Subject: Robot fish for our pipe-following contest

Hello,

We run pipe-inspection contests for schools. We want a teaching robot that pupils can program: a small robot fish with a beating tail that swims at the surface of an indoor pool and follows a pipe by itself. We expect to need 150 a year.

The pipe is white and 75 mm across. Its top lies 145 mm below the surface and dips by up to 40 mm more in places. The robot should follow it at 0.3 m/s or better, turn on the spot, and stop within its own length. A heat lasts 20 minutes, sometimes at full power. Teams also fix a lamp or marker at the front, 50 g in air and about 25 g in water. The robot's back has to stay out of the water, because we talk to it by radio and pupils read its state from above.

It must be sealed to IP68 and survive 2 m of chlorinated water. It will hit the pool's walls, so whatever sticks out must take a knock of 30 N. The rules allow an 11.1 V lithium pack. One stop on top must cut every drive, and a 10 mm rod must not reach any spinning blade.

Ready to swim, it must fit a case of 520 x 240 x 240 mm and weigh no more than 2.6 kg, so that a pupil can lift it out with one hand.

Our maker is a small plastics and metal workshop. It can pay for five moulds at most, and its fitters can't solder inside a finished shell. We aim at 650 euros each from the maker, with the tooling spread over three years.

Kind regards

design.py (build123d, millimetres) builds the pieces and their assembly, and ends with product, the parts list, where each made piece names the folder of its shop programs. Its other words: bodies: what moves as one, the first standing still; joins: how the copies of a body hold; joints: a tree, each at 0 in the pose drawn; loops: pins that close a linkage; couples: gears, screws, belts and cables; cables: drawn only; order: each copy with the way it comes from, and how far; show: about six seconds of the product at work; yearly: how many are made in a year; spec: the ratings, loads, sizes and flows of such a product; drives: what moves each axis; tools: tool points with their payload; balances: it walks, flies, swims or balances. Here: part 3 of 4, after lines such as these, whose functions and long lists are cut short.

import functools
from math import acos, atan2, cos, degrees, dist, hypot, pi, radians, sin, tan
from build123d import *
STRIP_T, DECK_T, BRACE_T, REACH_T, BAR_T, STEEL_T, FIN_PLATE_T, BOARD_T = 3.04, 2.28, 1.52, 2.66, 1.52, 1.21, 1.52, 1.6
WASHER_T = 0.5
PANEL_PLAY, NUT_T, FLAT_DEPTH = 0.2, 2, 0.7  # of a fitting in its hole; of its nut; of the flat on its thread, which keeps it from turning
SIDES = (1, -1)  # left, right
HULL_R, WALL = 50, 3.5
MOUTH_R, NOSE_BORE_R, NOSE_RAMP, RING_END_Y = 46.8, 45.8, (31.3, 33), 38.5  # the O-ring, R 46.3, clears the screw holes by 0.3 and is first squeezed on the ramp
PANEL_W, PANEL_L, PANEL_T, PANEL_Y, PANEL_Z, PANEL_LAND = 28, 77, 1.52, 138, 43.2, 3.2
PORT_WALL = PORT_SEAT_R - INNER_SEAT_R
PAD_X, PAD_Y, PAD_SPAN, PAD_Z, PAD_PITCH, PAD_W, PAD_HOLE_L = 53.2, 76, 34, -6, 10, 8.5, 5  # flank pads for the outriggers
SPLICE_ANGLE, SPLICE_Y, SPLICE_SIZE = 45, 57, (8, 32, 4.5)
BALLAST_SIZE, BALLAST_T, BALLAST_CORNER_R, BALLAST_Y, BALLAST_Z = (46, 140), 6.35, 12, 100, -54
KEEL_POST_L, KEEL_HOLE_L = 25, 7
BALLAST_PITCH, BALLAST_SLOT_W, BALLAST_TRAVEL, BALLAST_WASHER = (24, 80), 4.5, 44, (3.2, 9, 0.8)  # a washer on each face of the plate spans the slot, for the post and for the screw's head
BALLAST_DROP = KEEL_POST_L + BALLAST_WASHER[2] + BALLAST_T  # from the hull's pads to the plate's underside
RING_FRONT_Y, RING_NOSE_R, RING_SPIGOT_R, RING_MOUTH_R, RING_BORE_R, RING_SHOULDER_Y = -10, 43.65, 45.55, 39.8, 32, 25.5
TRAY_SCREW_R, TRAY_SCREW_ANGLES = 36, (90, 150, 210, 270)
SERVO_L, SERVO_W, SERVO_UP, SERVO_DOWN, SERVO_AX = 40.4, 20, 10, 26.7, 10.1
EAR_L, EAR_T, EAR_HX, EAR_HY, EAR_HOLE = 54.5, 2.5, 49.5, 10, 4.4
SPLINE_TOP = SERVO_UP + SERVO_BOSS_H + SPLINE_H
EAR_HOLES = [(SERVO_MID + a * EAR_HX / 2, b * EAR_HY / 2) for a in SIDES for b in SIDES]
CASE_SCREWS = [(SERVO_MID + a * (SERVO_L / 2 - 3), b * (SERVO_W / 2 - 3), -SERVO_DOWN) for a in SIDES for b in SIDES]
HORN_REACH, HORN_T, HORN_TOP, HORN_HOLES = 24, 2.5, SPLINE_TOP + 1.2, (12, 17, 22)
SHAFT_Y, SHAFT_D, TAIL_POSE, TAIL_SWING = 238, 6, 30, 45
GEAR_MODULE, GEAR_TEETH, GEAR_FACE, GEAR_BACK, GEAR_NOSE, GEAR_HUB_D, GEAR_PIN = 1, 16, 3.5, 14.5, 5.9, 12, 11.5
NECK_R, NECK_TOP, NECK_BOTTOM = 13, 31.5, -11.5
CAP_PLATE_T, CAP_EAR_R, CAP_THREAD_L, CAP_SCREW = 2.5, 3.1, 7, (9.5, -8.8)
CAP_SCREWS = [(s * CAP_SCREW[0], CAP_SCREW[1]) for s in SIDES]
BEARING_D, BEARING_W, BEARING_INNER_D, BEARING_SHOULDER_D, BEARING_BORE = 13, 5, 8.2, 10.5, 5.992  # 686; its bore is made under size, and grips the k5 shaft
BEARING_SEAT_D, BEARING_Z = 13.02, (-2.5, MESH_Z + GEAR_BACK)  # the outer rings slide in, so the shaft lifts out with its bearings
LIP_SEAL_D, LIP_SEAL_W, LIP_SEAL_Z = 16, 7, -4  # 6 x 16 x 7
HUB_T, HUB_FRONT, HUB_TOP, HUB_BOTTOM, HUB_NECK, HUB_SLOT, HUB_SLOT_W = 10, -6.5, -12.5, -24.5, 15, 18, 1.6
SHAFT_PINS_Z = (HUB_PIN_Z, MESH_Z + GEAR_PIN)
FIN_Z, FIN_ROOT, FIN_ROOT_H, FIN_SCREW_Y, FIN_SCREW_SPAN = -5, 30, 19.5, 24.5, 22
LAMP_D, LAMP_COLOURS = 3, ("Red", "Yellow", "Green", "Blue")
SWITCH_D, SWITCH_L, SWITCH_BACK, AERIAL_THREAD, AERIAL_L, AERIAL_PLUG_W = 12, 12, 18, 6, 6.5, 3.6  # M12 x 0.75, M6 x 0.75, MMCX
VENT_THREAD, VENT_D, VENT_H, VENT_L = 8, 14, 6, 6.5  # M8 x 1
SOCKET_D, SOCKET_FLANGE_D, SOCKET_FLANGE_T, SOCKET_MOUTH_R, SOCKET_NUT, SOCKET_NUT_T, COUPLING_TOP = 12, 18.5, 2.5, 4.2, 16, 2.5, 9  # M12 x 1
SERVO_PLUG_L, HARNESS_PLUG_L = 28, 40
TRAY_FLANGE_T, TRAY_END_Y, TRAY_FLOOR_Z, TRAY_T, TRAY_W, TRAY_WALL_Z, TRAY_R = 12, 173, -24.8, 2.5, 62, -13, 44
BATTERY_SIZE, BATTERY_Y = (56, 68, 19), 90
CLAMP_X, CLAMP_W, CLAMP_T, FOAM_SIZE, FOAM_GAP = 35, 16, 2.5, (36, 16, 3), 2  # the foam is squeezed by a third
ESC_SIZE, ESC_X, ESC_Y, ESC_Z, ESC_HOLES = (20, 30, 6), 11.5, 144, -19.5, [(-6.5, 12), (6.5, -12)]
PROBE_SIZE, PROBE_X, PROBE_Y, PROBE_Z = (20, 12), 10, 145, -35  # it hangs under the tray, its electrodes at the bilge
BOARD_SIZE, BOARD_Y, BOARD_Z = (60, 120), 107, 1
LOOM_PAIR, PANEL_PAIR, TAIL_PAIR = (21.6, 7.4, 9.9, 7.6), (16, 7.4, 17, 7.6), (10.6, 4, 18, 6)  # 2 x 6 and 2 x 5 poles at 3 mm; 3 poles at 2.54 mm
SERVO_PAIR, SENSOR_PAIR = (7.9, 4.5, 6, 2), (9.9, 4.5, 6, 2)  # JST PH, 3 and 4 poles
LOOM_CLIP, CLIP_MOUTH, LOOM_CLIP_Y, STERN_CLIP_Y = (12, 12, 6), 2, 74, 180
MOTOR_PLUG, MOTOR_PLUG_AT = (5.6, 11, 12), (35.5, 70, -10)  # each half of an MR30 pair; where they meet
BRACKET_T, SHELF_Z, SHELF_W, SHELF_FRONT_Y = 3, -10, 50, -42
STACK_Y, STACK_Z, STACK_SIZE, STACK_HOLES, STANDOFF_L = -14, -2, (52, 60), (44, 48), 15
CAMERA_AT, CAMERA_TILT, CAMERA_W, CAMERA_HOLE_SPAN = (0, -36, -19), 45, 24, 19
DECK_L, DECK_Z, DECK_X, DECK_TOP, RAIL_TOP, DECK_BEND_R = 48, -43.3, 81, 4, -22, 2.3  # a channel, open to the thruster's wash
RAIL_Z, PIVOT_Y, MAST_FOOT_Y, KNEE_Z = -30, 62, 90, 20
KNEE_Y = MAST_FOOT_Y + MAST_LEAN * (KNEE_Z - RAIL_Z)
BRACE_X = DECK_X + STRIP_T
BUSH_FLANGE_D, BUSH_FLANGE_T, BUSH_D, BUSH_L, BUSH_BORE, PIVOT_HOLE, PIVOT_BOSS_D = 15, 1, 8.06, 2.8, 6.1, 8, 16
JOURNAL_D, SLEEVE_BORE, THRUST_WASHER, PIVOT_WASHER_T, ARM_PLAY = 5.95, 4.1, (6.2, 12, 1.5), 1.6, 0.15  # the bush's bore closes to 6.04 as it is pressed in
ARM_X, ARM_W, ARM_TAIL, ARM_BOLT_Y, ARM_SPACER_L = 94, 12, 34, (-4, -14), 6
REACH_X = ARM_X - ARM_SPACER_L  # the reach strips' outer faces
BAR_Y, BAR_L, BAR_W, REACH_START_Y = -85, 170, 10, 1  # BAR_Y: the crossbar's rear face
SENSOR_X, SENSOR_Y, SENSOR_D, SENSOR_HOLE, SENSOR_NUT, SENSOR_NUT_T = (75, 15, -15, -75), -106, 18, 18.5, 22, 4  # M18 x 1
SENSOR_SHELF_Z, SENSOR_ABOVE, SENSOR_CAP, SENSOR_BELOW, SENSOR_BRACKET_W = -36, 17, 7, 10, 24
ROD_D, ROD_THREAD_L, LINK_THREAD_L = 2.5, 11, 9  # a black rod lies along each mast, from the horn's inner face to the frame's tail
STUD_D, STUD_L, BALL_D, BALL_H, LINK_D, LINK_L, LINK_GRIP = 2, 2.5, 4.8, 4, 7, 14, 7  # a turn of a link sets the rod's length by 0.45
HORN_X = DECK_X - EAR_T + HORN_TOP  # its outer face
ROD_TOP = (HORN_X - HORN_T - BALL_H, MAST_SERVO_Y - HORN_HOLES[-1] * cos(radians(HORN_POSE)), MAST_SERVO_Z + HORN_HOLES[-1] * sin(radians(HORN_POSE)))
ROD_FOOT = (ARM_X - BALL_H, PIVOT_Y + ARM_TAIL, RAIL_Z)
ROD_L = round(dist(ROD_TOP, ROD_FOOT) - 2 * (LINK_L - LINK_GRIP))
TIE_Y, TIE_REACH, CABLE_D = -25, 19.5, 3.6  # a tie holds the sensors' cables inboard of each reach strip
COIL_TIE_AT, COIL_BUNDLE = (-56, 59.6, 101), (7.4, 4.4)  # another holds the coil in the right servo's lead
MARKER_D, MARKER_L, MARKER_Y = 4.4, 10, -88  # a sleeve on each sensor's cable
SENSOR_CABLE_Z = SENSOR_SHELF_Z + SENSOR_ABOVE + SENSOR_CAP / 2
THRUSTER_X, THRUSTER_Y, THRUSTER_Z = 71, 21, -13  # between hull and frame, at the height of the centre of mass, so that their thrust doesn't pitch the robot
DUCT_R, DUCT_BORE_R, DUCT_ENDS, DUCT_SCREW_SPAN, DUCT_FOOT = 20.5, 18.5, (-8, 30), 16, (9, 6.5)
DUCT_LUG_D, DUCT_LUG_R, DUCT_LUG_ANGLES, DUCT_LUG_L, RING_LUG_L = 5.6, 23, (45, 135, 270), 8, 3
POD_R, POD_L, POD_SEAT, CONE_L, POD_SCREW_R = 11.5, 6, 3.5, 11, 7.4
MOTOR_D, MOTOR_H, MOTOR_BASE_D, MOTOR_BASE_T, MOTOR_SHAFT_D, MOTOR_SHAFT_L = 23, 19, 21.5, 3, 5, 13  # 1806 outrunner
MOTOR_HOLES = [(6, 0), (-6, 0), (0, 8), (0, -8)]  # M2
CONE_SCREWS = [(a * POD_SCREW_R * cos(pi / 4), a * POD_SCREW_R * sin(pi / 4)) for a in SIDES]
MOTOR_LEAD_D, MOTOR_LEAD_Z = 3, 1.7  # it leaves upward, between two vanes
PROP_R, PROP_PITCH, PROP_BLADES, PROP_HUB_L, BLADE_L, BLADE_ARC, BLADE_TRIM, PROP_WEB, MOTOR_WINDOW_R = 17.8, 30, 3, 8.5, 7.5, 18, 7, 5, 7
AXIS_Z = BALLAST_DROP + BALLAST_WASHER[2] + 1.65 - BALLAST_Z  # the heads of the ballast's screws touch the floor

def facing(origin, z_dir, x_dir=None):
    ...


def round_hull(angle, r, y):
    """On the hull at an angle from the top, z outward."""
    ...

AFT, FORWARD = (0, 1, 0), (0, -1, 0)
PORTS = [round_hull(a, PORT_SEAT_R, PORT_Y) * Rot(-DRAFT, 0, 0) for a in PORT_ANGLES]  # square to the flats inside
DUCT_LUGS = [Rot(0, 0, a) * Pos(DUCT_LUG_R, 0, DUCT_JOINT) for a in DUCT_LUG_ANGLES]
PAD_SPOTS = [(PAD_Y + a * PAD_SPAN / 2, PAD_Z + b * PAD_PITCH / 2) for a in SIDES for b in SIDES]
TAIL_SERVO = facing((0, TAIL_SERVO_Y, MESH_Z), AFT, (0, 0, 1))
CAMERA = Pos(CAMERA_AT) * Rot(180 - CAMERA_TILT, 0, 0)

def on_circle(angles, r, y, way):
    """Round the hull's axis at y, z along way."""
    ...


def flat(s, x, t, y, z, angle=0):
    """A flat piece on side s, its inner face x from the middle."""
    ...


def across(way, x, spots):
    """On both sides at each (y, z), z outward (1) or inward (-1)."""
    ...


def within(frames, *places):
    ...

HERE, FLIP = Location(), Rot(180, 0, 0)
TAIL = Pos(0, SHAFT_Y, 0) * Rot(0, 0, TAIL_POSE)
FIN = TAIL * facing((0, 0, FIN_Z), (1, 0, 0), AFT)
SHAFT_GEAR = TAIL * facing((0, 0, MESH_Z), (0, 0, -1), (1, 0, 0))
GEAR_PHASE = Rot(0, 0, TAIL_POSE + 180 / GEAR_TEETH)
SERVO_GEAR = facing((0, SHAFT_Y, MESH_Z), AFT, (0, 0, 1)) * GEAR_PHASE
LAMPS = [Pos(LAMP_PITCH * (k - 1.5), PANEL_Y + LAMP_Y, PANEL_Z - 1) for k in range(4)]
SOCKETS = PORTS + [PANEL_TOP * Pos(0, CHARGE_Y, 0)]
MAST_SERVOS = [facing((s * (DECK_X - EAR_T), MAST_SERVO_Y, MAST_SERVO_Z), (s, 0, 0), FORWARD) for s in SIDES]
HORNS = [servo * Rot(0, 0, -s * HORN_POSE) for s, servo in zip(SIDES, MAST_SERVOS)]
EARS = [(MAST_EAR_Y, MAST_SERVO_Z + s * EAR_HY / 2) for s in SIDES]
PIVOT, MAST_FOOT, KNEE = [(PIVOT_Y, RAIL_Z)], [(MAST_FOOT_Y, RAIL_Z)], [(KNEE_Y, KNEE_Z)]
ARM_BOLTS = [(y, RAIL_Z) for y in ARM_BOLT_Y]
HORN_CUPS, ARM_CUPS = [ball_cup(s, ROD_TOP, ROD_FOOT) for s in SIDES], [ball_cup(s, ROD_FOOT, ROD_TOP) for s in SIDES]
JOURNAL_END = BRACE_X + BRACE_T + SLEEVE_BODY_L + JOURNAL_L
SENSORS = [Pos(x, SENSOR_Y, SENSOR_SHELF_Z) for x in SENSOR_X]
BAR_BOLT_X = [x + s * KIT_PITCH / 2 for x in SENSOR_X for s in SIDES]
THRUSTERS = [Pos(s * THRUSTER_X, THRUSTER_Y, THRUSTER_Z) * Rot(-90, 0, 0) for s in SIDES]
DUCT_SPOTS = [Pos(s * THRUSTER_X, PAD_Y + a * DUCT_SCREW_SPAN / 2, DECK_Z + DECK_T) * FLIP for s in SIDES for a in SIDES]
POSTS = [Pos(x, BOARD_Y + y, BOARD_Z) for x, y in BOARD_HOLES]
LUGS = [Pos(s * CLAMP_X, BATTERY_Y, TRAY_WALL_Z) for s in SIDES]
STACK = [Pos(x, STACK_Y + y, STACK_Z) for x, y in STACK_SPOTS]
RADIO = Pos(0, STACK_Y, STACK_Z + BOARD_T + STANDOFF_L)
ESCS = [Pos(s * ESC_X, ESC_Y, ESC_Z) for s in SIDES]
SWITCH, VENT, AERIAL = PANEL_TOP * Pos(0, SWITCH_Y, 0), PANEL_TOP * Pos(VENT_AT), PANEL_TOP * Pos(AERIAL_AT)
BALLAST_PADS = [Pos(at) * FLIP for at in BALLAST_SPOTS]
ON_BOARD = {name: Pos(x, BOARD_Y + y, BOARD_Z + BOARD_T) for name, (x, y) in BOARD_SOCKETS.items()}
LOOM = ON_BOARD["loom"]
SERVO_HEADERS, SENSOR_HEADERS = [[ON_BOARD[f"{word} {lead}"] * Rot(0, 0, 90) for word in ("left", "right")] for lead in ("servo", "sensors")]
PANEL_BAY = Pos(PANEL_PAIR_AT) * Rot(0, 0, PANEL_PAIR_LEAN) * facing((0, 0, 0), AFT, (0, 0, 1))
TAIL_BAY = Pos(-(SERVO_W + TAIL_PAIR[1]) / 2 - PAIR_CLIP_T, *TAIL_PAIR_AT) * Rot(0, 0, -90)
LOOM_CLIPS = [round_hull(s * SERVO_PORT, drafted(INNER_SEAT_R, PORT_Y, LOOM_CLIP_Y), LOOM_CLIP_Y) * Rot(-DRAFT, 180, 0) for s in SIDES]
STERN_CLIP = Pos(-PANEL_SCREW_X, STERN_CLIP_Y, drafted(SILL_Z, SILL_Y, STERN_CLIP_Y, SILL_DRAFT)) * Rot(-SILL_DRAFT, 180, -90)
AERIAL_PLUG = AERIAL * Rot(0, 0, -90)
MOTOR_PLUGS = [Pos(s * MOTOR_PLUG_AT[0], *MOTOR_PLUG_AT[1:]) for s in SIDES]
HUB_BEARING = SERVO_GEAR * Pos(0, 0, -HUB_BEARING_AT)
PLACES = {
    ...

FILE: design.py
    "Neck cap screw": [Pos(x, SHAFT_Y + y, NECK_TOP + CAP_PLATE_T) for x, y in CAP_SCREWS],
    "Hub bearing outer ring": [HUB_BEARING], "Hub bearing inner ring": [HUB_BEARING],
    "Lip seal": [Pos(0, SHAFT_Y, LIP_SEAL_Z) * FLIP],
    "Bearing outer ring": [Pos(0, SHAFT_Y, z) for z in BEARING_Z], "Bearing inner ring": [Pos(0, SHAFT_Y, z) for z in BEARING_Z],
    "Tail shaft": [TAIL], "Fin hub": [TAIL], "Fin": [FIN], "Fin plate": [FIN * Pos(0, 0, -FIN_PLATE_T / 2)],
    "Shaft spacer": [TAIL * Pos(0, 0, BEARING_Z[0] + BEARING_W)],
    "Shaft gear": [SHAFT_GEAR],
    "Spring pin": [TAIL * facing((0, 0, z), (1, 0, 0)) for z in SHAFT_PINS_Z],
    "Fin screw": [FIN * Pos(FIN_SCREW_Y, s * FIN_SCREW_SPAN / 2, HUB_T / 2) for s in SIDES],
    "Servo gear": [SERVO_GEAR], "Servo gear screw": [SERVO_GEAR * Pos(0, 0, -GEAR_NOSE - 1.3)],
    "Tail servo case": [TAIL_SERVO], "Tail servo output": [TAIL_SERVO * GEAR_PHASE],
    "Tail servo washer": [TAIL_SERVO * Pos(at) * FLIP for at in EAR_HOLES],
    "Tail servo screw": [TAIL_SERVO * Pos(*at, -WASHER_T) * FLIP for at in EAR_HOLES],

    "Tray insert": on_circle(TRAY_SCREW_ANGLES, TRAY_SCREW_R, RING_END_Y, FORWARD) + POSTS + LUGS,
    "Tray screw": on_circle(TRAY_SCREW_ANGLES, TRAY_SCREW_R, RING_SHOULDER_Y - BRACKET_T, FORWARD),
    "Ballast plate": [Pos(0, BALLAST_Y, BALLAST_Z - BALLAST_DROP)], "Ballast insert": BALLAST_PADS, "Keel post": BALLAST_PADS,
    "Ballast washer": within(BALLAST_PADS, Pos(0, 0, BALLAST_DROP)) + within(BALLAST_PADS, Pos(0, 0, KEEL_POST_L)),
    "Ballast bolt": within(BALLAST_PADS, Pos(0, 0, BALLAST_DROP + BALLAST_WASHER[2])),
    "Loom socket": [LOOM], "Loom plug": [LOOM], "Loom clip": [*LOOM_CLIPS, STERN_CLIP], "Motor socket": MOTOR_PLUGS, "Motor plug": MOTOR_PLUGS,
    "Servo lead socket": SERVO_HEADERS, "Servo lead plug": SERVO_HEADERS, "Sensor lead socket": SENSOR_HEADERS, "Sensor lead plug": SENSOR_HEADERS,
    "Panel lead socket": [PANEL_BAY], "Panel lead plug": [PANEL_BAY], "Panel lead clip": [PANEL_BAY], "Tail lead socket": [TAIL_BAY], "Tail lead plug": [TAIL_BAY], "Tail lead clip": [TAIL_BAY],
    "Battery": [Pos(0, BATTERY_Y, TRAY_FLOOR_Z)], "Battery pad": [Pos(0, BATTERY_Y, TRAY_FLOOR_Z + BATTERY_SIZE[2] + FOAM_GAP)],
    "Battery clamp": [Pos(0, BATTERY_Y, 0)], "Clamp screw": within(LUGS, Pos(0, 0, 3)),
    "Speed controller": ESCS, "Controller screw": within(ESCS, *[Pos(*at, BOARD_T) for at in ESC_HOLES]),
    "Main board": [Pos(0, BOARD_Y, BOARD_Z)], "Board screw": within(POSTS, Pos(0, 0, BOARD_T)),
    "Bracket insert": STACK, "Standoff": within(STACK, Pos(0, 0, BOARD_T)), "Stack screw": within(STACK, Pos(0, 0, 2 * BOARD_T + STANDOFF_L)),
    "Vision board": [Pos(0, STACK_Y, STACK_Z)], "Radio board": [RADIO], "Radio metal": [RADIO],
    "Camera": [CAMERA], "Camera screw": [CAMERA * Pos(s * CAMERA_HOLE_SPAN / 2, 0, BOARD_T) for s in SIDES],

    "Outrigger": [Pos(0, PAD_Y, 0) * Rot(0, 0, turn) for turn in (0, 180)],
    "Outrigger screw": across(1, PAD_X + DECK_T, PAD_SPOTS),
    "Mast": [flat(s, DECK_X, STRIP_T, MAST_FOOT_Y, RAIL_Z) for s in SIDES],
    "Brace": [flat(s, BRACE_X, BRACE_T, PIVOT_Y, RAIL_Z, atan2(KNEE_Z - RAIL_Z, KNEE_Y - PIVOT_Y)) for s in SIDES],
    "Foot bolt": across(1, BRACE_X, MAST_FOOT), "Foot nut": across(-1, DECK_X - DECK_T, MAST_FOOT),
    "Knee bolt": across(1, BRACE_X + BRACE_T, KNEE), "Knee nut": across(-1, DECK_X, KNEE),
    "Pivot spacer": across(1, DECK_X + 0.02, PIVOT), "Pivot sleeve": across(1, BRACE_X + BRACE_T, PIVOT), "Pivot bush": across(1, ARM_X - BUSH_FLANGE_T, PIVOT),
    "Thrust washer": across(1, ARM_X + STRIP_T + ARM_PLAY, PIVOT), "Pivot washer": across(1, JOURNAL_END, PIVOT),
    "Pivot bolt": across(1, JOURNAL_END + PIVOT_WASHER_T, PIVOT), "Pivot nut": across(-1, DECK_X - DECK_T, PIVOT),
    "Servo case head": within(MAST_SERVOS, *[Pos(at) for at in CASE_SCREWS]),
    "Mast servo case": MAST_SERVOS, "Mast servo output": HORNS, "Horn": HORNS, "Horn screw": within(HORNS, Pos(0, 0, HORN_TOP)),
    "Ear washer": across(-1, DECK_X - EAR_T, EARS), "Ear bolt": across(1, BRACE_X, EARS), "Ear nut": across(-1, DECK_X - EAR_T - WASHER_T, EARS),
    "Push rod": within(HORN_CUPS, facing(((dist(ROD_TOP, ROD_FOOT) - ROD_L) / 2, 0, 0), (1, 0, 0))),
    "Ball stud": across(-1, HORN_X - HORN_T, [ROD_TOP[1:]]) + across(-1, ARM_X, [ROD_FOOT[1:]]), "Ball cup": HORN_CUPS + ARM_CUPS,
    "Rod nut": within(HORN_CUPS + ARM_CUPS, facing((LINK_L, 0, 0), (1, 0, 0), AFT)),

    "Frame arm": [flat(s, ARM_X, STRIP_T, PIVOT_Y, RAIL_Z) for s in SIDES],
    "Reach strip": [facing((s * REACH_X, REACH_START_Y, RAIL_Z), (-s, 0, 0), FORWARD) for s in SIDES],
    "Arm bolt": across(-1, REACH_X - REACH_T, ARM_BOLTS), "Arm spacer": across(1, REACH_X, ARM_BOLTS), "Arm nut": across(1, ARM_X + STRIP_T, ARM_BOLTS),
    "Bundle tie": [Pos(s * (REACH_X - TIE_REACH / 2), TIE_Y, RAIL_Z) for s in SIDES], "Coil tie": [round_hull(*COIL_TIE_AT) * Rot(0, -90, 0)],
    "Crossbar": [facing((0, BAR_Y, RAIL_Z), FORWARD, (1, 0, 0))],
    "Sensor bracket": within(SENSORS, Pos(0, 0, -STEEL_T)),
    "Corner bolt": [facing((x, BAR_Y - BAR_T - STEEL_T, RAIL_Z), FORWARD) for x in BAR_BOLT_X if abs(x) > HULL_R],
    "Bar bolt": [facing((x, BAR_Y - BAR_T - STEEL_T, RAIL_Z), FORWARD) for x in BAR_BOLT_X if abs(x) < HULL_R],
    "Bar nut": [facing((x, BAR_Y + REACH_T * (abs(x) > HULL_R), RAIL_Z), AFT, (0, 0, 1)) for x in BAR_BOLT_X],
    "Sensor": SENSORS, "Sensor cap": SENSORS, "Sensor lamp": SENSORS, "Cable marker": [facing((x, MARKER_Y, SENSOR_CABLE_Z), AFT) for x in SENSOR_X],
    "Upper sensor nut": SENSORS, "Lower sensor nut": within(SENSORS, Pos(0, 0, -STEEL_T) * FLIP),

    "Duct": THRUSTERS, "Duct insert": DUCT_SPOTS, "Duct screw": within(DUCT_SPOTS, Pos(0, 0, DECK_T)),
    "Vane ring": THRUSTERS, "Vane ring screw": within(THRUSTERS, *within(DUCT_LUGS, Pos(0, 0, RING_LUG_L))),
    "Motor base": THRUSTERS, "Motor stator": THRUSTERS, "Motor bell": THRUSTERS,
    "Motor screw": within(THRUSTERS, *[Pos(*at, -POD_SEAT) * FLIP for at in MOTOR_HOLES]),
    "Nose cone": within(THRUSTERS, Pos(0, 0, -POD_L) * FLIP),
    "Cone screw": within(THRUSTERS, *[Pos(*at, -POD_L - 4) * FLIP for at in CONE_SCREWS]),
    "Left propeller": THRUSTERS[:1], "Right propeller": THRUSTERS[1:],
    "Propeller nut": within(THRUSTERS, Pos(0, 0, MOTOR_H + PROP_WEB)),
}


def copies(name, piece):
    return [Pos(0, 0, AXIS_Z) * place * piece for place in PLACES[name]]

def named(*names, only=None):
    """The copies of these pieces; only: their numbers."""
    return [f"{name}-{k}" for name in names for k in only or range(1, len(PLACES[name]) + 1)]


def world(x, y, z):
    return [round(x, 3), round(y, 3), round(z + AXIS_Z, 3)]


# ======== Cables

def cable(d, finish, on_hull, on_frame=()):
    """Runs from corner to corner, first on the sensor frame and then on the hull; neighbouring corners share their room to get wide bends."""
    points = [Vector(p) for p in (*on_frame, *on_hull)]
    legs = [b - a for a, b in zip(points, points[1:])]
    ways = [leg.normalized() for leg in legs]
    need = [0, *[tan(radians(a.get_angle(b)) / 2) + 1e-6 for a, b in zip(ways, ways[1:])], 0]
    radii = [leg.length / (a + b) for leg, a, b in zip(legs, need, need[1:])]
    stations = [(0, points[0], ways[0])]
    for k in range(1, len(ways)):
        reach = need[k] * min(radii[k - 1], radii[k])
        stations += [(k, points[k] - ways[k - 1] * reach, ways[k - 1]), (k, points[k] + ways[k] * reach, ways[k])]
    stations.append((len(ways), points[-1], ways[-1]))
    kept = [b for a, b in zip([None] + stations, stations) if a is None or (b[1] - a[1]).length > 0.5]
    return {"d": d, "finish": finish, "through": [["frame" if k < len(on_frame) else "hull", world(*at), [round(v, 3) for v in way]] for k, at, way in kept]}


def spot(place, x=0, y=0, z=0):
    return tuple((place * Pos(x, y, z)).position)


def sided(s, corners):
    return [(s * x, y, z) for x, y, z in corners]


def to_board(socket, height):
    """The last two corners of a lead that comes down on a socket of the main board."""
    return [spot(ON_BOARD[socket], z=z) for z in (height, 0)]


def to_rear_socket(socket, pole, z):
    """The last corners of a lead that runs aft under the board, and round its rear edge into a flat socket."""
    x, y, top = spot(ON_BOARD[socket], pole, 0, 2.6)
    return [(x, TRAY_END_Y + 8, z), (x, TRAY_END_Y + 8, top), (x, y, top)]


def to_plug(place, pair, rise):
    """The last two corners of a lead that comes down into its plug."""
    return [spot(place, z=pair[2] + pair[3] + z) for z in (rise, 0)]


def in_clip(clip, *ys, x=0):
    return [spot(clip, x, y, LOOM_CLIP[2] / 2) for y in ys]


def through_tie(column, row, way):
    """Eight places, counted inward and downward; way 1 is aft."""
    return [(REACH_X - REACH_T - (column + 1) * (CABLE_D + 0.05), TIE_Y + 5 * way * end, RAIL_Z + (0.5 - row) * (CABLE_D + 0.2)) for end in (-1, 1)]


def black_cables(s):
    """The sensors' spare length lies in a hank on the frame, ahead of the thruster. Each cable has its own hole in the plug's gland, so that it can be changed alone."""
    plug = SOCKETS[2 + SIDES.index(s)]
    at_plug = lambda x, y, out: spot(plug, s * x, y, HARNESS_PLUG_L + out)
    from_sensor = lambda x: [(x, y, SENSOR_CABLE_Z) for y in (SENSOR_Y + 14, MARKER_Y + MARKER_L, MARKER_Y + MARKER_L + 7)]
    outer = [*from_sensor(SENSOR_X[0]), (65, -54, -18), *through_tie(3, 0, 1), (56, -4, -24), (80, -3, -14), *through_tie(1, 0, -1), (84, -73, -23), (53, -70, -28), *through_tie(2, 0, 1),
             (58, -4, -33), (82, -5, -46), *through_tie(0, 0, -1), (82, -66, -12), (73, -67, -43), *through_tie(0, 1, 1), (79, -8, -28), (79, -6, -4)]
    inner = [*from_sensor(SENSOR_X[1]), (52, -48, -22), *through_tie(3, 1, 1), (54, -6, -38), (74, -3, -52), *through_tie(1, 1, -1), (82, -74, -33), (53, -72, -40), *through_tie(2, 1, 1), (70, -8, -28), (70, -7, -2)]
    motor = [(s * THRUSTER_X, THRUSTER_Y + MOTOR_LEAD_Z, THRUSTER_Z + up) for up in (MOTOR_BASE_D / 2, DUCT_R + 14)]
    return [
        cable(CABLE_D, "black rubber", [at_plug(-2, -40, -6), at_plug(-2, -25, 13), at_plug(-2, -1.5, 13), at_plug(-2, -1.5, 0)], sided(s, outer)),
        cable(CABLE_D, "black rubber", [at_plug(-9, -42, -8), at_plug(-7, -25, 17), at_plug(-1, 2.4, 17), at_plug(-1, 2.4, 0)], sided(s, inner)),
        cable(MOTOR_LEAD_D, "black rubber", [*motor, at_plug(6, -19, 12), at_plug(2.2, 0, 12), at_plug(2.2, 0, 0)]),
    ]


def servo_leads(s):
    """Three cores from the servo to the splice, coiled on the right, and on from the splice to the plug."""
    side, leads = SIDES.index(s), []
    top, splice, end = SOCKETS[side], PLACES["Lead splice"][side], SPLICE_SIZE[1] / 2
    for k, colour in enumerate(("white", "red", "black")):
        step = 1.2 * (1 - k)
        start = [spot(MAST_SERVOS[side], SERVO_AX + out, s * step, 4 - SERVO_DOWN) for out in (1, 7.5)]
        coil = [spot(round_hull(a, r + step, y)) for a, r, y in ((-50, 64, 122), (-60, 58, 112), (-54, 58, 88), (-36, 57, 88), (-36, 59, 118), (-56, 62, 120), (-54, 61, 92))]
        slack = coil if s < 0 else [(47 - step, 86, 58)]
        leads.append(cable(1.2, f"{colour} plastic", start + slack + [spot(splice, s * (2 - step), end + out, 2.2) for out in (11, 0)]))
        leads.append(cable(1.2, f"{colour} plastic", [spot(splice, s * (step - 2), end + out, 2.2) for out in (0, 6)]
                           + [spot(top, s * (9 + step), 26, SERVO_PLUG_L - 8), spot(top, s * step, 14, SERVO_PLUG_L + 5), spot(top, s * step, 0, SERVO_PLUG_L + 5), spot(top, s * step, 0, SERVO_PLUG_L)]))
    return leads


def loom_cables():
    """The loom is made and tested on the bench: one plug for the board, one socket for the panel and one for the tail servo. It lies in three open clips under the roof.
    In front it rolls in one loop. The tail servo's three-core branch lies in a service loop beside the servo, and follows the stern 80 out of the hull."""
    left, right = LOOM_CLIPS
    forward = lambda dx: in_clip(left, 8, dx - 18, x=dx) + in_clip(right, dx - 18, 8, x=-dx) + [(x + dx, y, z) for x, y, z in ((-11, 96, 33.5), (-11, 120, 33.5), (-11, 120, 17), (-10, 86, 17))]
    fork = (19, 130, 33)
    service_loop = [(-25, 208, 24), (-26, 208, 8), (-26, 188, 8), (-26, 188, -8), (-26, 208, -8), (-17, 208, -22)]
    from_aerial = [spot(AERIAL_PLUG, out, 0, 1.2 - AERIAL_L - AERIAL_PLUG_W) for out in (5, 10)]
    return [
        cable(2.6, "black plastic", [fork, (19, 102, 33.5)] + forward(0) + [(-3, 70, 29)] + to_plug(LOOM, LOOM_PAIR, 9)),
        cable(2.2, "black plastic", [fork, (19, 142, 33), (36, 153, 16), spot(PANEL_BAY, z=-14), spot(PANEL_BAY)]),
        cable(2.6, "black plastic", [fork, *in_clip(STERN_CLIP, -30, 13), *service_loop, spot(TAIL_BAY, z=-12), spot(TAIL_BAY)]),
        cable(1.2, "black plastic", from_aerial + [(15, 98, 33.5)] + forward(2.2) + [(1, 70, 30), (3, 56, 33), (2, 40, 23), spot(RADIO, 0, 27, BOARD_T + 3)]),
    ]


def panel_leads():
    """Button, lamps and charging socket are wired on the bench, and sleeved into one lead. Its plug passes the panel's opening and is mated through the stern's bore;
    its loop lets the panel lift 40 while it is plugged in."""
    sleeve_start = [(11, y, 26) for y in (171, 177)]
    return [
        cable(2.2, "black plastic", [sleeve_start[1], (11, 184, 26), (22, 191, 20), (21, 190, -17), (24, 209, -17)] + to_plug(PANEL_BAY, PANEL_PAIR, 8.5)),
        cable(2, "black plastic", [spot(SOCKETS[4], z=-PANEL_T - SOCKET_FLANGE_T - out) for out in (0, 9)] + [(11, 148, 29)] + sleeve_start),
        *[cable(1, "yellow plastic", [spot(SWITCH, s * 2.5, 0, -SWITCH_BACK - out) for out in (0, 4)] + [(8 + s, 165 - s, 22)] + sleeve_start) for s in SIDES],
        *[cable(0.8, "grey plastic", [spot(lamp, 0, s * 1.25, -out) for out in (4, 8)] + [(9, 161, 32 + s / 2), (11, 163, 26)] + sleeve_start[1:]) for lamp in LAMPS for s in SIDES],
    ]


def wall_leads(s):
    """Each wall socket has its own leads and plugs. They roll in loops, each in its lane, while the tray slides 70 out; there all the plugs and the programming header are in the open.
    Unplugged, they are laid forward along the wall and over the hull's rim, and the tray passes them."""
    side = SIDES.index(s)
    back = lambda port, out, x=0: [spot(PORTS[port], s * x, 0, -PORT_WALL - SOCKET_FLANGE_T - k) for k in (0, out)]
    to_motor_plug = [spot(MOTOR_PLUGS[side], 0, -MOTOR_PLUG[1] - out, MOTOR_PLUG[2] / 2) for out in (5.5, 0)]
    return [
        cable(2, "white plastic", back(side, 8) + sided(s, [(17, 70, 30), (17, 98, 30), (17, 98, 17.5)]) + to_plug(SERVO_HEADERS[side], SERVO_PAIR, 7)),
        cable(2, "grey plastic", back(2 + side, 7.5, -2) + sided(s, [(31, 80, 27), (29, 102, 29), (31, 102, 16.5), (29.5, 76, 17)]) + to_plug(SENSOR_HEADERS[side], SENSOR_PAIR, 7)),
        cable(1.6, "blue plastic", back(2 + side, 6, 2) + sided(s, [(37, 75, 16), (38, 104, 17), (39, 104, 6), (36, 54, 7)]) + to_motor_plug),
    ]


def tray_leads(s):
    """What rides on the tray runs under the board or low over it, and within its width."""
    word = "left" if s > 0 else "right"
    z, rear = ESC_Z + ESC_SIZE[2] - 1, ESC_Y + ESC_SIZE[1] / 2 - 6
    flank = ESC_X + ESC_SIZE[0] / 2 - 1
    supply = [(colour, to_rear_socket(f"{word} drive", pole, z)) for colour, pole in (("red", 2.5), ("black", -2.5))]
    return [
        cable(1.6, "blue plastic", sided(s, [(flank, ESC_Y - 7, z), (26, ESC_Y - 7, z + 4), (35.5, ESC_Y - 7, z + 8)]) + [spot(MOTOR_PLUGS[SIDES.index(s)], 0, y, MOTOR_PLUG[2] / 2) for y in (40, MOTOR_PLUG[1])]),
        *[cable(2, f"{colour} silicone", [(way[0][0], rear, z)] + way) for colour, way in supply],
        cable(1.4, "white plastic", sided(s, [(flank - 1, rear, z), (20.5, TRAY_END_Y + 1, z + 3), (21.5, TRAY_END_Y + 1, 14), (21.5, 108, 15)]) + to_board(f"{word} throttle", 13)),
        cable(2.4, "black silicone" if s > 0 else "red silicone", [(s * 2.5, BATTERY_Y + BATTERY_SIZE[1] / 2, -9.5)] + to_rear_socket("battery", s * 2.5, -9.5)),
    ]


# Supply: a pack of three lithium cells, 11.1 V, 2.6 Ah, 20 A, with its own protection, balancer and thermistor. It lasts half an hour at full thrust.
# On the main board a 15 A fuse and a power transistor follow. The panel's latching button is the stop: that transistor feeds every rail, and is on only while the button passes 4 mA or more.
#   A broken lead, a leak to ground or a film of water leaves it off. The leak probe or the microcontroller fires a thyristor, which keeps it off until the button is released.
#   11.1 V, 10 A: both speed controllers (red and black leads; throttle by the white leads) -> blue leads and their 15 A plugs -> 15 A poles of the flank sockets -> black cables -> thruster motors.
#     Each controller measures its phase current and holds it to 5 A, also when a propeller is fouled.
#   6 V, 5 A, with an 8 A coil: tail servo (2.6 A at stall) through the loom and its own plug; each mast servo (1.2 A) through a 1.5 A resettable fuse, a top socket and its three-core lead
#   5 V, 1 A, inside the hull only: microcontroller, vision board, radio, leak probe, and the lamps through the loom and the panel's plug
#   5 V, 0.1 A, one for each side, with its own resettable fuse and regulator: two sensors (25 mA each) through the grey lead, the flank socket and the black cables
#   Every sensor and servo signal has 1 k in series and a 5.1 V clamp: a motor phase on it drives 7.5 mA into the clamp.
#   Charging, 1.3 A: panel socket -> loom -> 3 A fuse -> blocking diode -> 15 A fuse -> pack. The diode keeps the socket's pins dead.
# The servos hold their own drivers and potentiometers; nothing has a brake or a fan. About 4 W of losses leave through the hull into the water.
# A sheathed or flat lead of several cores is one line, and the plugs that stay on the tray's boards are left off
CABLES = [
    *[one for s in SIDES for one in (*black_cables(s), *servo_leads(s), *wall_leads(s), *tray_leads(s))], *loom_cables(), *panel_leads(),
    *[cable(1.2, f"{colour} plastic", [spot(TAIL_SERVO, SERVO_AX + out, -1.2 * k, 4 - SERVO_DOWN) for out in (1, 6.5 - 1.2 * k)] + to_plug(TAIL_BAY * Pos(-2.54 * k, 0, 0), TAIL_PAIR, 14.6 - 1.2 * k))
      for k, colour in enumerate(("white", "red", "black"), -1)],
    cable(1.4, "green plastic", [(PROBE_X + BOARD_T / 2, PROBE_Y + PROBE_SIZE[0] / 2, PROBE_Z + 3), (PROBE_X, 177, PROBE_Z + 3), (-25.5, 177, -21), (-25.5, 175, 15)] + to_board("leak", 13)),
    cable(2, "black plastic", [(8, STACK_Y + 27, STACK_Z + BOARD_T + 3), (8, 20, 4), (-16, 30, 8), (-21.2, 44, 10), (-21.2, 72, 17)] + to_board("vision", 15)),
    cable(2, "black plastic", [spot(RADIO, -8, 27, BOARD_T + 2), (-6, 22, 17), (16, 32, 12), (21.2, 44, 10), (21.2, 65, 17)] + to_board("radio", 15)),
    cable(1, "black plastic", [spot(CAMERA, 0, 7, 0.8), spot(CAMERA, 0, 18, 0.8), (0, -50, STACK_Z + BOARD_T + 1.5), (0, STACK_Y - 26.5, STACK_Z + BOARD_T + 1.5)]),
]


# ======== What the pieces are

def made(name, material, finish, **more):
    return {name: {"folder": name.lower().replace(" ", "_"), "material": material, "finish": finish, **more}}


def standard(size, *names, finish="stainless steel", material="stainless steel 304"):
    return {name: {"bought": size, "finish": finish, "material": material} for name in names}


def unit(name, sold_as, material, finish, grams, *threads):
    return {name: {"bought": sold_as, "material": material, "finish": finish, "grams": grams, **({"threads": list(threads)} if threads else {})}}


def thread(male, d, pitch, start, end, x=0, y=0):
    return {"male": male, "d": d, "pitch": pitch, "from": [x, y, start], "to": [x, y, end]}


YELLOW, BLACK, ANODISED = "#ffd21a plastic", "black plastic", "black anodised"
TAIL_SERVO_NAME = "digital hobby servo 40 x 20, 60 g, metal gears, 6 V, 2 N m"
MAST_SERVO_NAME = "waterproof hobby servo standard 55 g, metal gears, 6 V, 1 N m"
MOTOR_NAME = "flooded brushless outrunner motor 1806, 1400 KV, 12 V 8 A, potted windings, stainless bearings"
HUB_BEARING_NAME = "sealed ball bearing 6701-2RS, 12 x 18 x 4"
LOOM_NAME = "latching wire-to-board connector pair, keyed, 2 x 6 poles at 3 mm, 5 A"
PANEL_PAIR_NAME = "latching wire-to-wire connector pair, keyed, 2 x 5 poles at 3 mm, 5 A"
TAIL_PAIR_NAME = "latching wire-to-wire connector pair, keyed, 3 poles at 2.54 mm, 3 A"
SERVO_PAIR_NAME = "wire-to-board connector pair JST PH, keyed, 3 poles, 2 A"
SENSOR_PAIR_NAME = "wire-to-board connector pair JST PH, keyed, 4 poles, 2 A"
AERIAL_NAME = "sealed rubber stub aerial 433 MHz, M6 x 0.75, with an MMCX plug in its foot"
MOTOR_PLUG_NAME = "keyed connector pair MR30, 3 poles, 15 A"
SWITCH_NAME = "panel push button 12 mm, latching, flush, IP68, 2 A, potted back with two leads"
SENSOR_NAME = "diffuse infrared proximity switch M18 x 1, IP68, 5 V 25 mA"
LINK_NAME = "ball link for an M2.5 rod, with a 4.8 mm ball on an M2 stud"
RADIO_NAME = "radio module 433 MHz with serial port, 5 V 0.3 W"
SPLINE_THREAD = thread(False, 3, 0.5, SPLINE_TOP, SPLINE_TOP - 5.5)
COUPLING = thread(False, SOCKET_D, 1, SOCKET_NUT_T + 0.3, COUPLING_TOP)
SOCKET_THREAD = thread(True, SOCKET_D, 1, -PANEL_T, COUPLING_TOP)
SEAL = dict(finish="black rubber", material="rubber NBR")

PIECES = {
    **made("Hull", "ABS", YELLOW), **made("Collar", "ABS", YELLOW), **made("Dome", "acrylic", "clear"), **made("Dome ring", "acetal (POM)", BLACK),
    **made("Panel", "aluminium 6061-T6", ANODISED), **made("Panel gasket", "silicone", "black rubber"),
    **made("Stern bulkhead", "acetal (POM)", BLACK), **made("Neck cap", "acetal (POM)", BLACK),
    **made("Tail shaft", "stainless steel 316", "stainless steel"), **made("Shaft spacer", "acetal (POM)", BLACK), **made("Fin hub", "aluminium 6061-T6", ANODISED),
    **made("Fin plate", "stainless steel 304", "stainless steel"), **made("Fin", "silicone", "black rubber"),
    **made("Tray", "PA12", "dark grey plastic"), **made("Battery clamp", "PA12", "dark grey plastic"), **made("Camera bracket", "PA12", BLACK),
    **made("Ballast plate", "stainless steel 304", "stainless steel"), **made("Main board", "FR4", "green plastic"),
    **made("Outrigger", "aluminium 5052-H32", ANODISED), **made("Mast", "aluminium 7075-T6", ANODISED), **made("Brace", "aluminium 5052-H32", ANODISED),
    **made("Frame arm", "aluminium 6061-T6", ANODISED, threads=[thread(False, STUD_D, 0.4, 0, STRIP_T, ARM_TAIL)]), **made("Pivot bush", "acetal (POM)", BLACK),
    **made("Pivot sleeve", "stainless steel 316", "stainless steel"),
    **made("Push rod", "stainless spring steel 301", "black paint", threads=[thread(True, ROD_D, 0.45, 0, ROD_THREAD_L), thread(True, ROD_D, 0.45, ROD_L, ROD_L - ROD_THREAD_L)]),
    **made("Reach strip", "stainless steel 304", "stainless steel"), **made("Crossbar", "stainless spring steel 301", "stainless steel"), **made("Sensor bracket", "stainless steel 304", "black paint"),
    **made("Duct", "PA12", BLACK), **made("Vane ring", "PA12", BLACK), **made("Nose cone", "PA12", BLACK), **made("Left propeller", "PA12", BLACK), **made("Right propeller", "PA12", BLACK),

    # Screws that have no lock nut and turn or shake (horns, gear, fin, motors, ducts, outriggers, collar, neck cap, panel, ballast and its posts, ball studs) and the fittings' thin nuts are locked: by a nylon patch beside plastics, else by adhesive
    **standard("ISO7380 M3x6", "Outrigger screw", "Duct screw", "Board screw", "Stack screw", "Horn screw"),
    **standard("ISO7380 M3x8", "Bar bolt", "Clamp screw", "Servo gear screw", "Neck cap screw"),
    **standard("ISO7380 M3x10", "Corner bolt", "Knee bolt", "Fin screw", "Tail servo screw"),
    **standard("ISO7380 M3x12", "Collar screw", "Ear bolt", "Ballast bolt"),
    **standard("ISO7380 M3x20", "Arm bolt"), **standard("ISO7380 M4x12", "Foot bolt"), **standard("ISO7380 M4x30", "Pivot bolt"),
    **standard("ISO4762 M2x6", "Motor screw"), **standard("ISO4762 M3x8", "Stern screw"), **standard("ISO4762 M3x20", "Tray screw"),
    **standard("TAPPING 2.2x6.5", "Controller screw", "Camera screw"), **standard("TAPPING 2.2x9.5", "Cone screw", "Vane ring screw"),
    **standard("ISO10642 M2x4", "Panel screw", finish="blackened steel"), **standard("INSERT M2x3", "Panel insert", finish="brass", material="brass"),
    **standard("ISO10511 M3", "Knee nut", "Ear nut", "Arm nut", "Bar nut"), **standard("ISO10511 M4", "Foot nut", "Pivot nut"), **standard("ISO7040 M5", "Propeller nut"), **standard("ISO4032 M2.5", "Rod nut"),
    **standard("ISO7089 M3", "Ear washer", "Tail servo washer"),
    **standard("INSERT M3x4", "Stern insert", "Flank insert", "Tray insert", "Bracket insert", "Duct insert", "Ballast insert", finish="brass", material="brass"),
    **standard("BEARING 686", "Bearing inner ring", "Bearing outer ring"),
    **standard("ORING 83x2.5", "Dome seal", **SEAL), **standard("ORING 87x2.5", "Nose seal", **SEAL), **standard("ORING 62x2.5", "Stern seal", **SEAL),
    **standard("ORING 16x1.5", "Neck cap seal", **SEAL), **standard("ORING 13x1.5", "Socket seal", **SEAL),
    **standard("ORING 12x1", "Switch seal", **SEAL), **standard("ORING 9x1.5", "Vent seal", **SEAL), **standard("ORING 7x1", "Aerial seal", **SEAL),
    **{f"{colour} lamp": {"bought": "LED 3", "finish": f"{colour.lower()} plastic"} for colour in LAMP_COLOURS},

    **unit("Spring pin", "stainless slotted spring pin 2 x 10, A2", "stainless steel 304", "stainless steel", 0.15),
    **unit("Key pin", "stainless slotted spring pin 2 x 6, A2", "stainless steel 304", "stainless steel", 0.1),
    **unit("Ballast washer", "large washer ISO 7093 M3, 3.2 x 9 x 0.8, A2", "stainless steel 304", "stainless steel", 0.35),
    **unit("Pivot washer", "thick washer DIN 7349 M4, 4.3 x 12 x 1.6, A2", "stainless steel 304", "stainless steel", 1.2),
    **unit("Thrust washer", "acetal thrust washer 6.2 x 12 x 1.5, thickness +0 / -0.05", "acetal (POM)", BLACK, 0.18),
    **unit("Hub bearing outer ring", HUB_BEARING_NAME, "stainless steel 420", "stainless steel", 1.9), **unit("Hub bearing inner ring", HUB_BEARING_NAME, "stainless steel 420", "stainless steel", 1.2),
    **unit("Lip seal", "rotary shaft seal 6 x 16 x 7, twin lip, nbr, stainless garter spring, packed with grease", "rubber", "black rubber", 2.7),
    **unit("Vent", "IP68 pressure relief valve M8 x 1 with a flat, opens outward at 0.3 bar, with a port for vacuum tests", "aluminium 6061-T6", ANODISED, 2.5, thread(True, VENT_THREAD, 1, 0, -VENT_L)),
    **unit("Vent nut", "thin panel nut M8x1, hexagon 11, 2 thick, brass", "brass", "nickel", 0.9, thread(False, VENT_THREAD, 1, 0, NUT_T)),
    **unit("Aerial nut", "thin panel nut M6x0.75, hexagon 8, 2 thick, brass", "brass", "nickel", 0.5, thread(False, AERIAL_THREAD, 0.75, 0, NUT_T)),
    **unit("Battery pad", "self-adhesive foam strip 16 x 3, cut 36 long", "foam", "black rubber", 0.3),
    **unit("Shaft gear", "hardened mitre bevel gear module 1, 16 teeth, bore 6, cross hole 2", "steel C45", "blackened steel", 6),
    **unit("Servo gear", "hardened mitre bevel gear module 1, 16 teeth, 25-tooth servo spline", "steel C45", "blackened steel", 7),
    **unit("Tail servo case", TAIL_SERVO_NAME, "pa6, glass-filled", BLACK, 58.8), **unit("Tail servo output", TAIL_SERVO_NAME, "brass", "brass", 1.2, SPLINE_THREAD),
    **unit("Mast servo case", MAST_SERVO_NAME, "pa6, glass-filled", BLACK, 53.6), **unit("Mast servo output", MAST_SERVO_NAME, "brass", "brass", 1.2, SPLINE_THREAD),
    **unit("Servo case head", MAST_SERVO_NAME, "stainless steel 304", "stainless steel", 0.05),
    **unit("Horn", "four-armed metal servo horn, 25-tooth spline, holes M2", "aluminium 6061-T6", ANODISED, 3.2, thread(False, STUD_D, 0.4, HORN_TOP, HORN_TOP - HORN_T, HORN_HOLES[-1])),
    **unit("Motor base", MOTOR_NAME, "aluminium 7075", ANODISED, 3.5, *[thread(False, 2, 0.4, 0, MOTOR_BASE_T, *at) for at in MOTOR_HOLES]),
    **unit("Motor stator", MOTOR_NAME, "copper on silicon steel, in epoxy", "copper", 9),
    **unit("Motor bell", MOTOR_NAME, "aluminium and stainless steel", ANODISED, 10.5, thread(True, MOTOR_SHAFT_D, 0.8, MOTOR_H, MOTOR_H + MOTOR_SHAFT_L)),
    **unit("Speed controller", "reversible brushless speed controller module, 7 to 17 V, 12 A, with phase shunts and a current limit set to 5 A", "FR4", "blue plastic", 9),
    **unit("Battery", "lithium-ion battery pack 3S 18650, 11.1 V 2.6 Ah, 20 A, with protection and balancing board and thermistor", "lithium cells in PVC", "blue plastic", 150),
    **unit("Vision board", "camera processor module 52 x 60, 5 V 0.8 W", "FR4", BLACK, 16), **unit("Camera", "camera module 24 x 14 with M9 lens, 3.3 V 0.2 W", "FR4", BLACK, 3),
    **unit("Radio board", RADIO_NAME, "FR4", "#23262e plastic", 11), **unit("Radio metal", RADIO_NAME, "nickel silver", "nickel", 3),
    **unit("Aerial", AERIAL_NAME, "TPU", "black rubber", 2, thread(True, AERIAL_THREAD, 0.75, 0, -AERIAL_L)), **unit("Aerial plug", AERIAL_NAME, "brass", "brass", 0.4),
    **unit("Leak probe", "two-electrode water leak probe 12 x 20", "FR4", "green plastic", 1),
    **unit("Standoff", "nickel-plated brass standoff, male-female, M3, 15 long", "brass", "nickel", 3, thread(True, 3, 0.5, 0, -6), thread(False, 3, 0.5, STANDOFF_L, STANDOFF_L - 7)),
    **unit("Keel post", "male-female hexagon standoff M3 x 25 + 6, 5.5 across flats, A2", "stainless steel 304", "stainless steel", 5, thread(True, 3, 0.5, 0, -6), thread(False, 3, 0.5, KEEL_POST_L, KEEL_POST_L - 7)),
    **unit("Switch body", SWITCH_NAME, "stainless steel 304", "stainless steel", 5, thread(True, SWITCH_D, 0.75, 0, -SWITCH_L)), **unit("Switch button", SWITCH_NAME, "stainless steel 304", "stainless steel", 0.8),
    **unit("Switch nut", "thin panel nut M12x0.75, hexagon 14, 2 thick, brass", "brass", "nickel", 1, thread(False, SWITCH_D, 0.75, 0, NUT_T)),
    **unit("Socket", "IP68 hybrid panel socket M12 with a flat, rear mount, potted leads, 3 poles of 15 A and 4 of 2 A, key B", "pa66", BLACK, 5, SOCKET_THREAD),
    **unit("Servo socket", "IP68 circular panel socket M12 with a flat, rear mount, potted leads, 3 poles, 5 A, key A", "pa66", BLACK, 4, SOCKET_THREAD),
    **unit("Charge socket", "IP68 circular panel socket M12 with a flat, rear mount, potted leads, 2 poles, 5 A, key C", "pa66", BLACK, 4, SOCKET_THREAD),
    **unit("Loom socket", LOOM_NAME, "pa66, tinned brass", BLACK, 2), **unit("Loom plug", LOOM_NAME, "pa66, tinned brass", BLACK, 2.5),
    **unit("Panel lead socket", PANEL_PAIR_NAME, "pa66, tinned brass", BLACK, 2), **unit("Panel lead plug", PANEL_PAIR_NAME, "pa66, tinned brass", BLACK, 2),
    **unit("Tail lead socket", TAIL_PAIR_NAME, "pa66, gilt brass", BLACK, 0.7), **unit("Tail lead plug", TAIL_PAIR_NAME, "pa66, gilt brass", BLACK, 0.5),
    **unit("Servo lead socket", SERVO_PAIR_NAME, "pa66, tinned brass", "white plastic", 0.2), **unit("Servo lead plug", SERVO_PAIR_NAME, "pa66, tinned brass", "white plastic", 0.2),
    **unit("Sensor lead socket", SENSOR_PAIR_NAME, "pa66, tinned brass", "white plastic", 0.25), **unit("Sensor lead plug", SENSOR_PAIR_NAME, "pa66, tinned brass", "white plastic", 0.25),
    **unit("Motor socket", MOTOR_PLUG_NAME, "pa66, gilt brass", "yellow plastic", 1.2), **unit("Motor plug", MOTOR_PLUG_NAME, "pa66, gilt brass", "yellow plastic", 1.2),
    **unit("Loom clip", "self-adhesive flat cable clip 12 x 12, open at one side", "pa66", "white plastic", 0.4),
    **unit("Panel lead clip", "spring clip for a 16 mm connector, on foam tape", "pa66", "white plastic", 0.6), **unit("Tail lead clip", "self-adhesive spring clip for a 10 mm connector", "pa66", "white plastic", 0.3),
    **unit("Cable marker", "heat-shrink cable marker sleeve, 10 long", "polyolefin", "white plastic", 0.05),
    **unit("Socket nut", "thin panel nut M12x1, hexagon 16, 2.5 thick, A2, blackened", "stainless steel 304", "blackened steel", 2.2, thread(False, SOCKET_D, 1, 0, SOCKET_NUT_T)),
    **unit("Servo plug", "IP68 circular cable plug, 3 poles, 5 A, key A, short potted shell", "pa66", BLACK, 6, COUPLING),
    **unit("Harness plug", "IP68 hybrid cable plug, 3 poles of 15 A and 4 of 2 A, key B, rewirable, with a three-hole gland", "pa66", BLACK, 9, COUPLING),
    **unit("Charge cap", "IP68 screw cap for a circular socket", "pa66", "#a9a4ad plastic", 1.5, COUPLING),
    **unit("Sensor", SENSOR_NAME, "potted PBT", "#e8c53a plastic", 14, thread(True, SENSOR_D, 1, -SENSOR_BELOW, SENSOR_ABOVE)),
    **unit("Sensor cap", SENSOR_NAME, "potted PBT", BLACK, 3), **unit("Sensor lamp", SENSOR_NAME, "PC", "red plastic", 0.004),
    **unit("Upper sensor nut", "plastic sensor nut M18 x 1, hexagon 22", "pa66", BLACK, 0.9, thread(False, SENSOR_D, 1, 0, SENSOR_NUT_T)),
    **unit("Lower sensor nut", "plastic sensor nut M18 x 1, hexagon 22", "pa66", BLACK, 0.9, thread(False, SENSOR_D, 1, 0, SENSOR_NUT_T)),
    **unit("Pivot spacer", "round spacer M4 x 3, bore 4.3, outside 10, aluminium", "aluminium 6061-T6", ANODISED, 0.5),
    **unit("Arm spacer", "round spacer M3 x 6, bore 3.2, outside 8, aluminium", "aluminium 6061-T6", ANODISED, 0.7),
    **unit("Ball stud", LINK_NAME, "stainless steel 304", "stainless steel", 0.6, thread(True, STUD_D, 0.4, 0, -STUD_L)),
    **unit("Ball cup", LINK_NAME, "pa66", BLACK, 0.3, {"male": False, "d": ROD_D, "pitch": 0.45, "from": [LINK_L, 0, 0], "to": [LINK_L - LINK_THREAD_L, 0, 0]}),
    **unit("Lead splice", "sealed three-pole splice for servo leads, gel filled", "polyolefin", BLACK, 1.5),
    **unit("Band", "black nylon cable tie, 4.8 wide, 370 long", "pa66", BLACK, 2.5), **unit("Bundle tie", "white nylon cable tie, 2.5 wide, 100 long", "pa66", "white plastic", 0.3),
    **unit("Coil tie", "white nylon cable tie, 2.5 wide, 100 long, cut short", "pa66", "white plastic", 0.15),
}


# ======== How they go together

def put(*names, only=None, way=None, travel=25):
    """Steps that bring copies in along their own z, or from way; copies that come from one side share a step."""
    steps = {}
    for copy in named(*names, only=only):
        name, _, k = copy.rpartition("-")
        side = way or Plane(PLACES[name][int(k) - 1]).z_dir
        steps.setdefault(tuple(round(v, 4) + 0 for v in side), []).append(copy)
    return [{"put": group, "from": list(side), "travel": travel} for side, group in steps.items()]


def each(*names, **how):
    """The same, one piece after the other."""
    return [step for name in names for step in put(name, **how)]


def first(*copy_names):
    return [{"put": list(copy_names)}]


def group(name, steps):
    return [{"group": name, "steps": steps}]


def bring(name, way, travel):
    return [{"put": [f"@{name}"], "from": list(way), "travel": travel}]


def tied(*copy_names):
    return [{"put": list(copy_names), "in_place": "tied"}]


UP, DOWN, RIGHT = (0, 0, 1), (0, 0, -1), (-1, 0, 0)
TAIL_AFT = tuple(Plane(TAIL).y_dir)


def thruster_steps(k):
    two, four = (2 * k - 1, 2 * k), range(4 * k - 3, 4 * k + 1)
    return group(f"thruster {k}", first(f"Duct-{k}") + put("Duct insert", only=two) + put("Motor base", "Motor stator", "Motor bell", only=[k], travel=45) + put("Motor screw", only=four)
                 + put("Nose cone", only=[k]) + put("Cone screw", only=two) + put(("Left propeller", "Right propeller")[k - 1], travel=45) + put("Propeller nut", only=[k])
                 + put("Vane ring", only=[k]) + put("Vane ring screw", only=range(3 * k - 2, 3 * k + 1)))


def socket_steps(copy, k):
    """With its seal from the dry side, and its nut from the wet side."""
    inward = [round(-v, 4) for v in Plane(SOCKETS[k - 1]).z_dir]
    return group(f"socket {k}", first(copy) + put("Socket seal", only=[k])) + bring(f"socket {k}", inward, 18) + put("Socket nut", only=[k], travel=15)


def mast_steps(k):
    two, out = (2 * k - 1, 2 * k), (SIDES[k - 1], 0, 0)
    servo = named("Mast servo case", "Mast servo output", only=[k]) + named("Servo case head", only=range(4 * k - 3, 4 * k + 1))
    return group(f"mast {k}", first(f"Mast-{k}") + put("Brace", only=[k], way=out) + each("Knee bolt", "Knee nut", only=[k])
                 + [{"put": servo, "from": [-out[0], 0, 0], "travel": 25}] + each("Ear bolt", "Ear washer", "Ear nut", only=two))


def rod_steps(k):
    up = Plane(PLACES["Push rod"][k - 1]).z_dir * -1
    return group(f"rod {k}", first(f"Push rod-{k}") + [step for end, way in ((k, up), (k + 2, -up)) for step in put("Rod nut", only=[end], way=way) + put("Ball cup", "Ball stud", only=[end], way=way)])


def link_steps(k):
    """Arm, rod and horn go onto their pivot and spline as one."""
    out, inward = (SIDES[k - 1], 0, 0), (-SIDES[k - 1], 0, 0)
    return (rod_steps(k) + group(f"link {k}", first(f"Frame arm-{k}") + each("Pivot bush", "Pivot sleeve", only=[k], way=inward)
                                 + bring(f"rod {k}", inward, 15) + put("Horn", only=[k])) + bring(f"link {k}", out, 30))


ORDER = (
    first("Hull-1") + each("Stern insert", "Flank insert", "Ballast insert", "Panel insert") + put("Loom clip", travel=15) + put("Panel lead clip", way=RIGHT)
    + [step for k, copy in enumerate(named("Servo socket", "Socket"), 1) for step in socket_steps(copy, k)]
    + group("panel", first("Panel-1") + put("Red lamp", "Yellow lamp", "Green lamp", "Blue lamp", way=DOWN) + put("Switch seal") + put("Switch body", "Switch button", travel=30) + put("Switch nut")
            + socket_steps("Charge socket-1", 5) + each("Aerial seal", "Aerial", "Aerial nut", "Vent seal", "Vent", "Vent nut") + put("Aerial plug", way=DOWN))
    + put("Panel gasket") + bring("panel", UP, 40) + put("Panel screw")
    + [{"put": named("Panel lead socket", "Panel lead plug"), "path": [list(Plane(PANEL_BAY).y_dir * -20), [0, 55, 0]]}]
    + group("shaft", first("Tail shaft-1") + put("Shaft gear", way=UP) + put("Spring pin", only=[2]) + put("Shaft spacer", way=DOWN, travel=50)
            + put("Bearing outer ring", "Bearing inner ring", only=[1], way=DOWN, travel=35) + put("Bearing outer ring", "Bearing inner ring", only=[2]))
    + group("servo gear", first("Servo gear-1") + put("Hub bearing outer ring", "Hub bearing inner ring", way=FORWARD))
    + group("tail servo", first("Tail servo case-1", "Tail servo output-1") + bring("servo gear", AFT, 20) + put("Servo gear screw"))
    + group("neck cap", first("Neck cap-1") + put("Neck cap seal", way=DOWN))
    + group("stern", first("Stern bulkhead-1") + put("Stern seal") + put("Lip seal") + bring("shaft", UP, 70) + bring("neck cap", UP, 25) + put("Neck cap screw")
            + bring("tail servo", FORWARD, 30) + each("Tail servo washer", "Tail servo screw", travel=40)
            + put("Tail lead clip", way=RIGHT) + put("Tail lead socket", "Tail lead plug", way=RIGHT))  # mated behind the hull, on the loom's service loop
    + bring("stern", AFT, 60) + put("Stern screw")
    + group("camera", first("Camera bracket-1") + each("Bracket insert", "Camera", "Camera screw", "Vision board", "Standoff") + put("Radio board", "Radio metal") + put("Stack screw"))
    + group("clamp", first("Battery clamp-1") + put("Battery pad", way=DOWN))
    + group("board", first("Main board-1") + put("Loom socket", "Loom plug") + put("Servo lead socket", "Servo lead plug")
            + put("Sensor lead socket", "Sensor lead plug"))  # the plugs are mated with the tray 70 out of the hull
    + group("tray", first("Tray-1") + put("Tray insert") + put("Leak probe", way=DOWN) + put("Battery", travel=35) + bring("clamp", UP, 35)
            + each("Clamp screw", "Speed controller", "Controller screw", travel=35) + put("Motor socket", "Motor plug") + bring("board", UP, 35) + put("Board screw", travel=35))
    + group("chassis", first("Dome ring-1") + each("Key pin", "Dome seal", "Nose seal") + bring("tray", AFT, 20) + bring("camera", FORWARD, 45) + put("Tray screw", travel=45))
    + bring("chassis", FORWARD, 170) + put("Dome", way=FORWARD, travel=70) + put("Collar", way=FORWARD, travel=110) + put("Collar screw") + put("Charge cap")
    + put("Lead splice") + tied("Band-1") + put("Keel post") + put("Ballast washer", only=range(5, 9)) + put("Ballast plate", way=DOWN) + each("Ballast washer", "Ballast bolt", only=range(1, 5))
    + [step for k, s in zip((1, 2), SIDES) for step in put("Outrigger", only=[k], way=(s, 0, 0))] + put("Outrigger screw")
    + [step for k, s in zip((1, 2), SIDES) for step in mast_steps(k) + bring(f"mast {k}", (s, 0, 0), 50)] + each("Foot bolt", "Foot nut", travel=15)
    + put("Pivot spacer", way=DOWN) + link_steps(1) + link_steps(2) + each("Horn screw", "Thrust washer", "Pivot washer") + put("Pivot bolt", travel=35) + put("Pivot nut", travel=10)
    + [step for k in (1, 2) for step in thruster_steps(k) + bring(f"thruster {k}", FORWARD, 60)] + put("Duct screw", travel=12)
    + group("sensor bar", first("Crossbar-1") + put("Reach strip", way=AFT) + put("Sensor bracket", way=FORWARD) + each("Corner bolt", "Bar bolt", "Bar nut")
            + put("Upper sensor nut") + put("Sensor", "Sensor cap", "Sensor lamp") + put("Lower sensor nut"))
    + bring("sensor bar", FORWARD, 60) + put("Arm spacer", way=UP) + put("Arm bolt", travel=22) + put("Arm nut")
    + each("Servo plug", "Harness plug", travel=12) + tied("Bundle tie-1", "Bundle tie-2", "Coil tie-1") + [{"put": named("Cable marker"), "in_place": "threaded"}]
    + group("fin core", first("Fin plate-1") + [{"put": ["Fin-1"], "in_place": "poured"}])  # the silicone is pressed over the plate in its mould
    + group("fin", first("Fin hub-1") + bring("fin core", TAIL_AFT, 20) + put("Fin screw"))
    + bring("fin", DOWN, 30) + put("Spring pin", only=[1], travel=12)
)


def pairs(name, other, how, only=None):
    """Joins each copy of a piece to the other piece's copy that it sits in."""
    mine, theirs = named(name, only=only), named(other) if isinstance(other, str) else other
    return [[copy, theirs[k * len(theirs) // len(mine)], how] for k, copy in enumerate(mine)]


def hinge(name, on, moves, at, axis, **more):
    return {"name": name, "type": "hinge", "on": on, "moves": moves, "at": world(*at), "axis": list(axis), **more}


SIDE_WORDS = list(zip((1, 2), SIDES, ("left", "right")))

product = {
    "name": "Pipe-following robot fish",
    "yearly": 150,
    "pieces": PIECES,
    "bodies": {
        "hull": ["Hull-1"],
        "tail": named("Tail shaft", "Shaft spacer", "Shaft gear", "Spring pin", "Bearing inner ring", "Fin hub", "Fin plate", "Fin", "Fin screw"),
        "tail servo": named("Tail servo output", "Servo gear", "Servo gear screw", "Hub bearing inner ring"),
        "frame": named("Frame arm", "Pivot bush", "Arm spacer", "Reach strip", "Arm bolt", "Arm nut", "Bundle tie", "Crossbar", "Sensor bracket", "Corner bolt", "Bar bolt", "Bar nut",
                       "Sensor", "Sensor cap", "Sensor lamp", "Cable marker", "Upper sensor nut", "Lower sensor nut") + named("Ball stud", only=[3, 4]),
        **{f"{word} horn": named("Mast servo output", "Horn", "Horn screw", "Ball stud", only=[k]) for k, s, word in SIDE_WORDS},
        **{f"{word} rod": [f"Push rod-{k}"] + named("Ball cup", "Rod nut", only=[k, k + 2]) for k, s, word in SIDE_WORDS},
        **{f"{word} rotor": named("Motor bell", "Propeller nut", only=[k]) + [f"{word.title()} propeller-1"] for k, s, word in SIDE_WORDS},
        "button": ["Switch button-1"],
    },
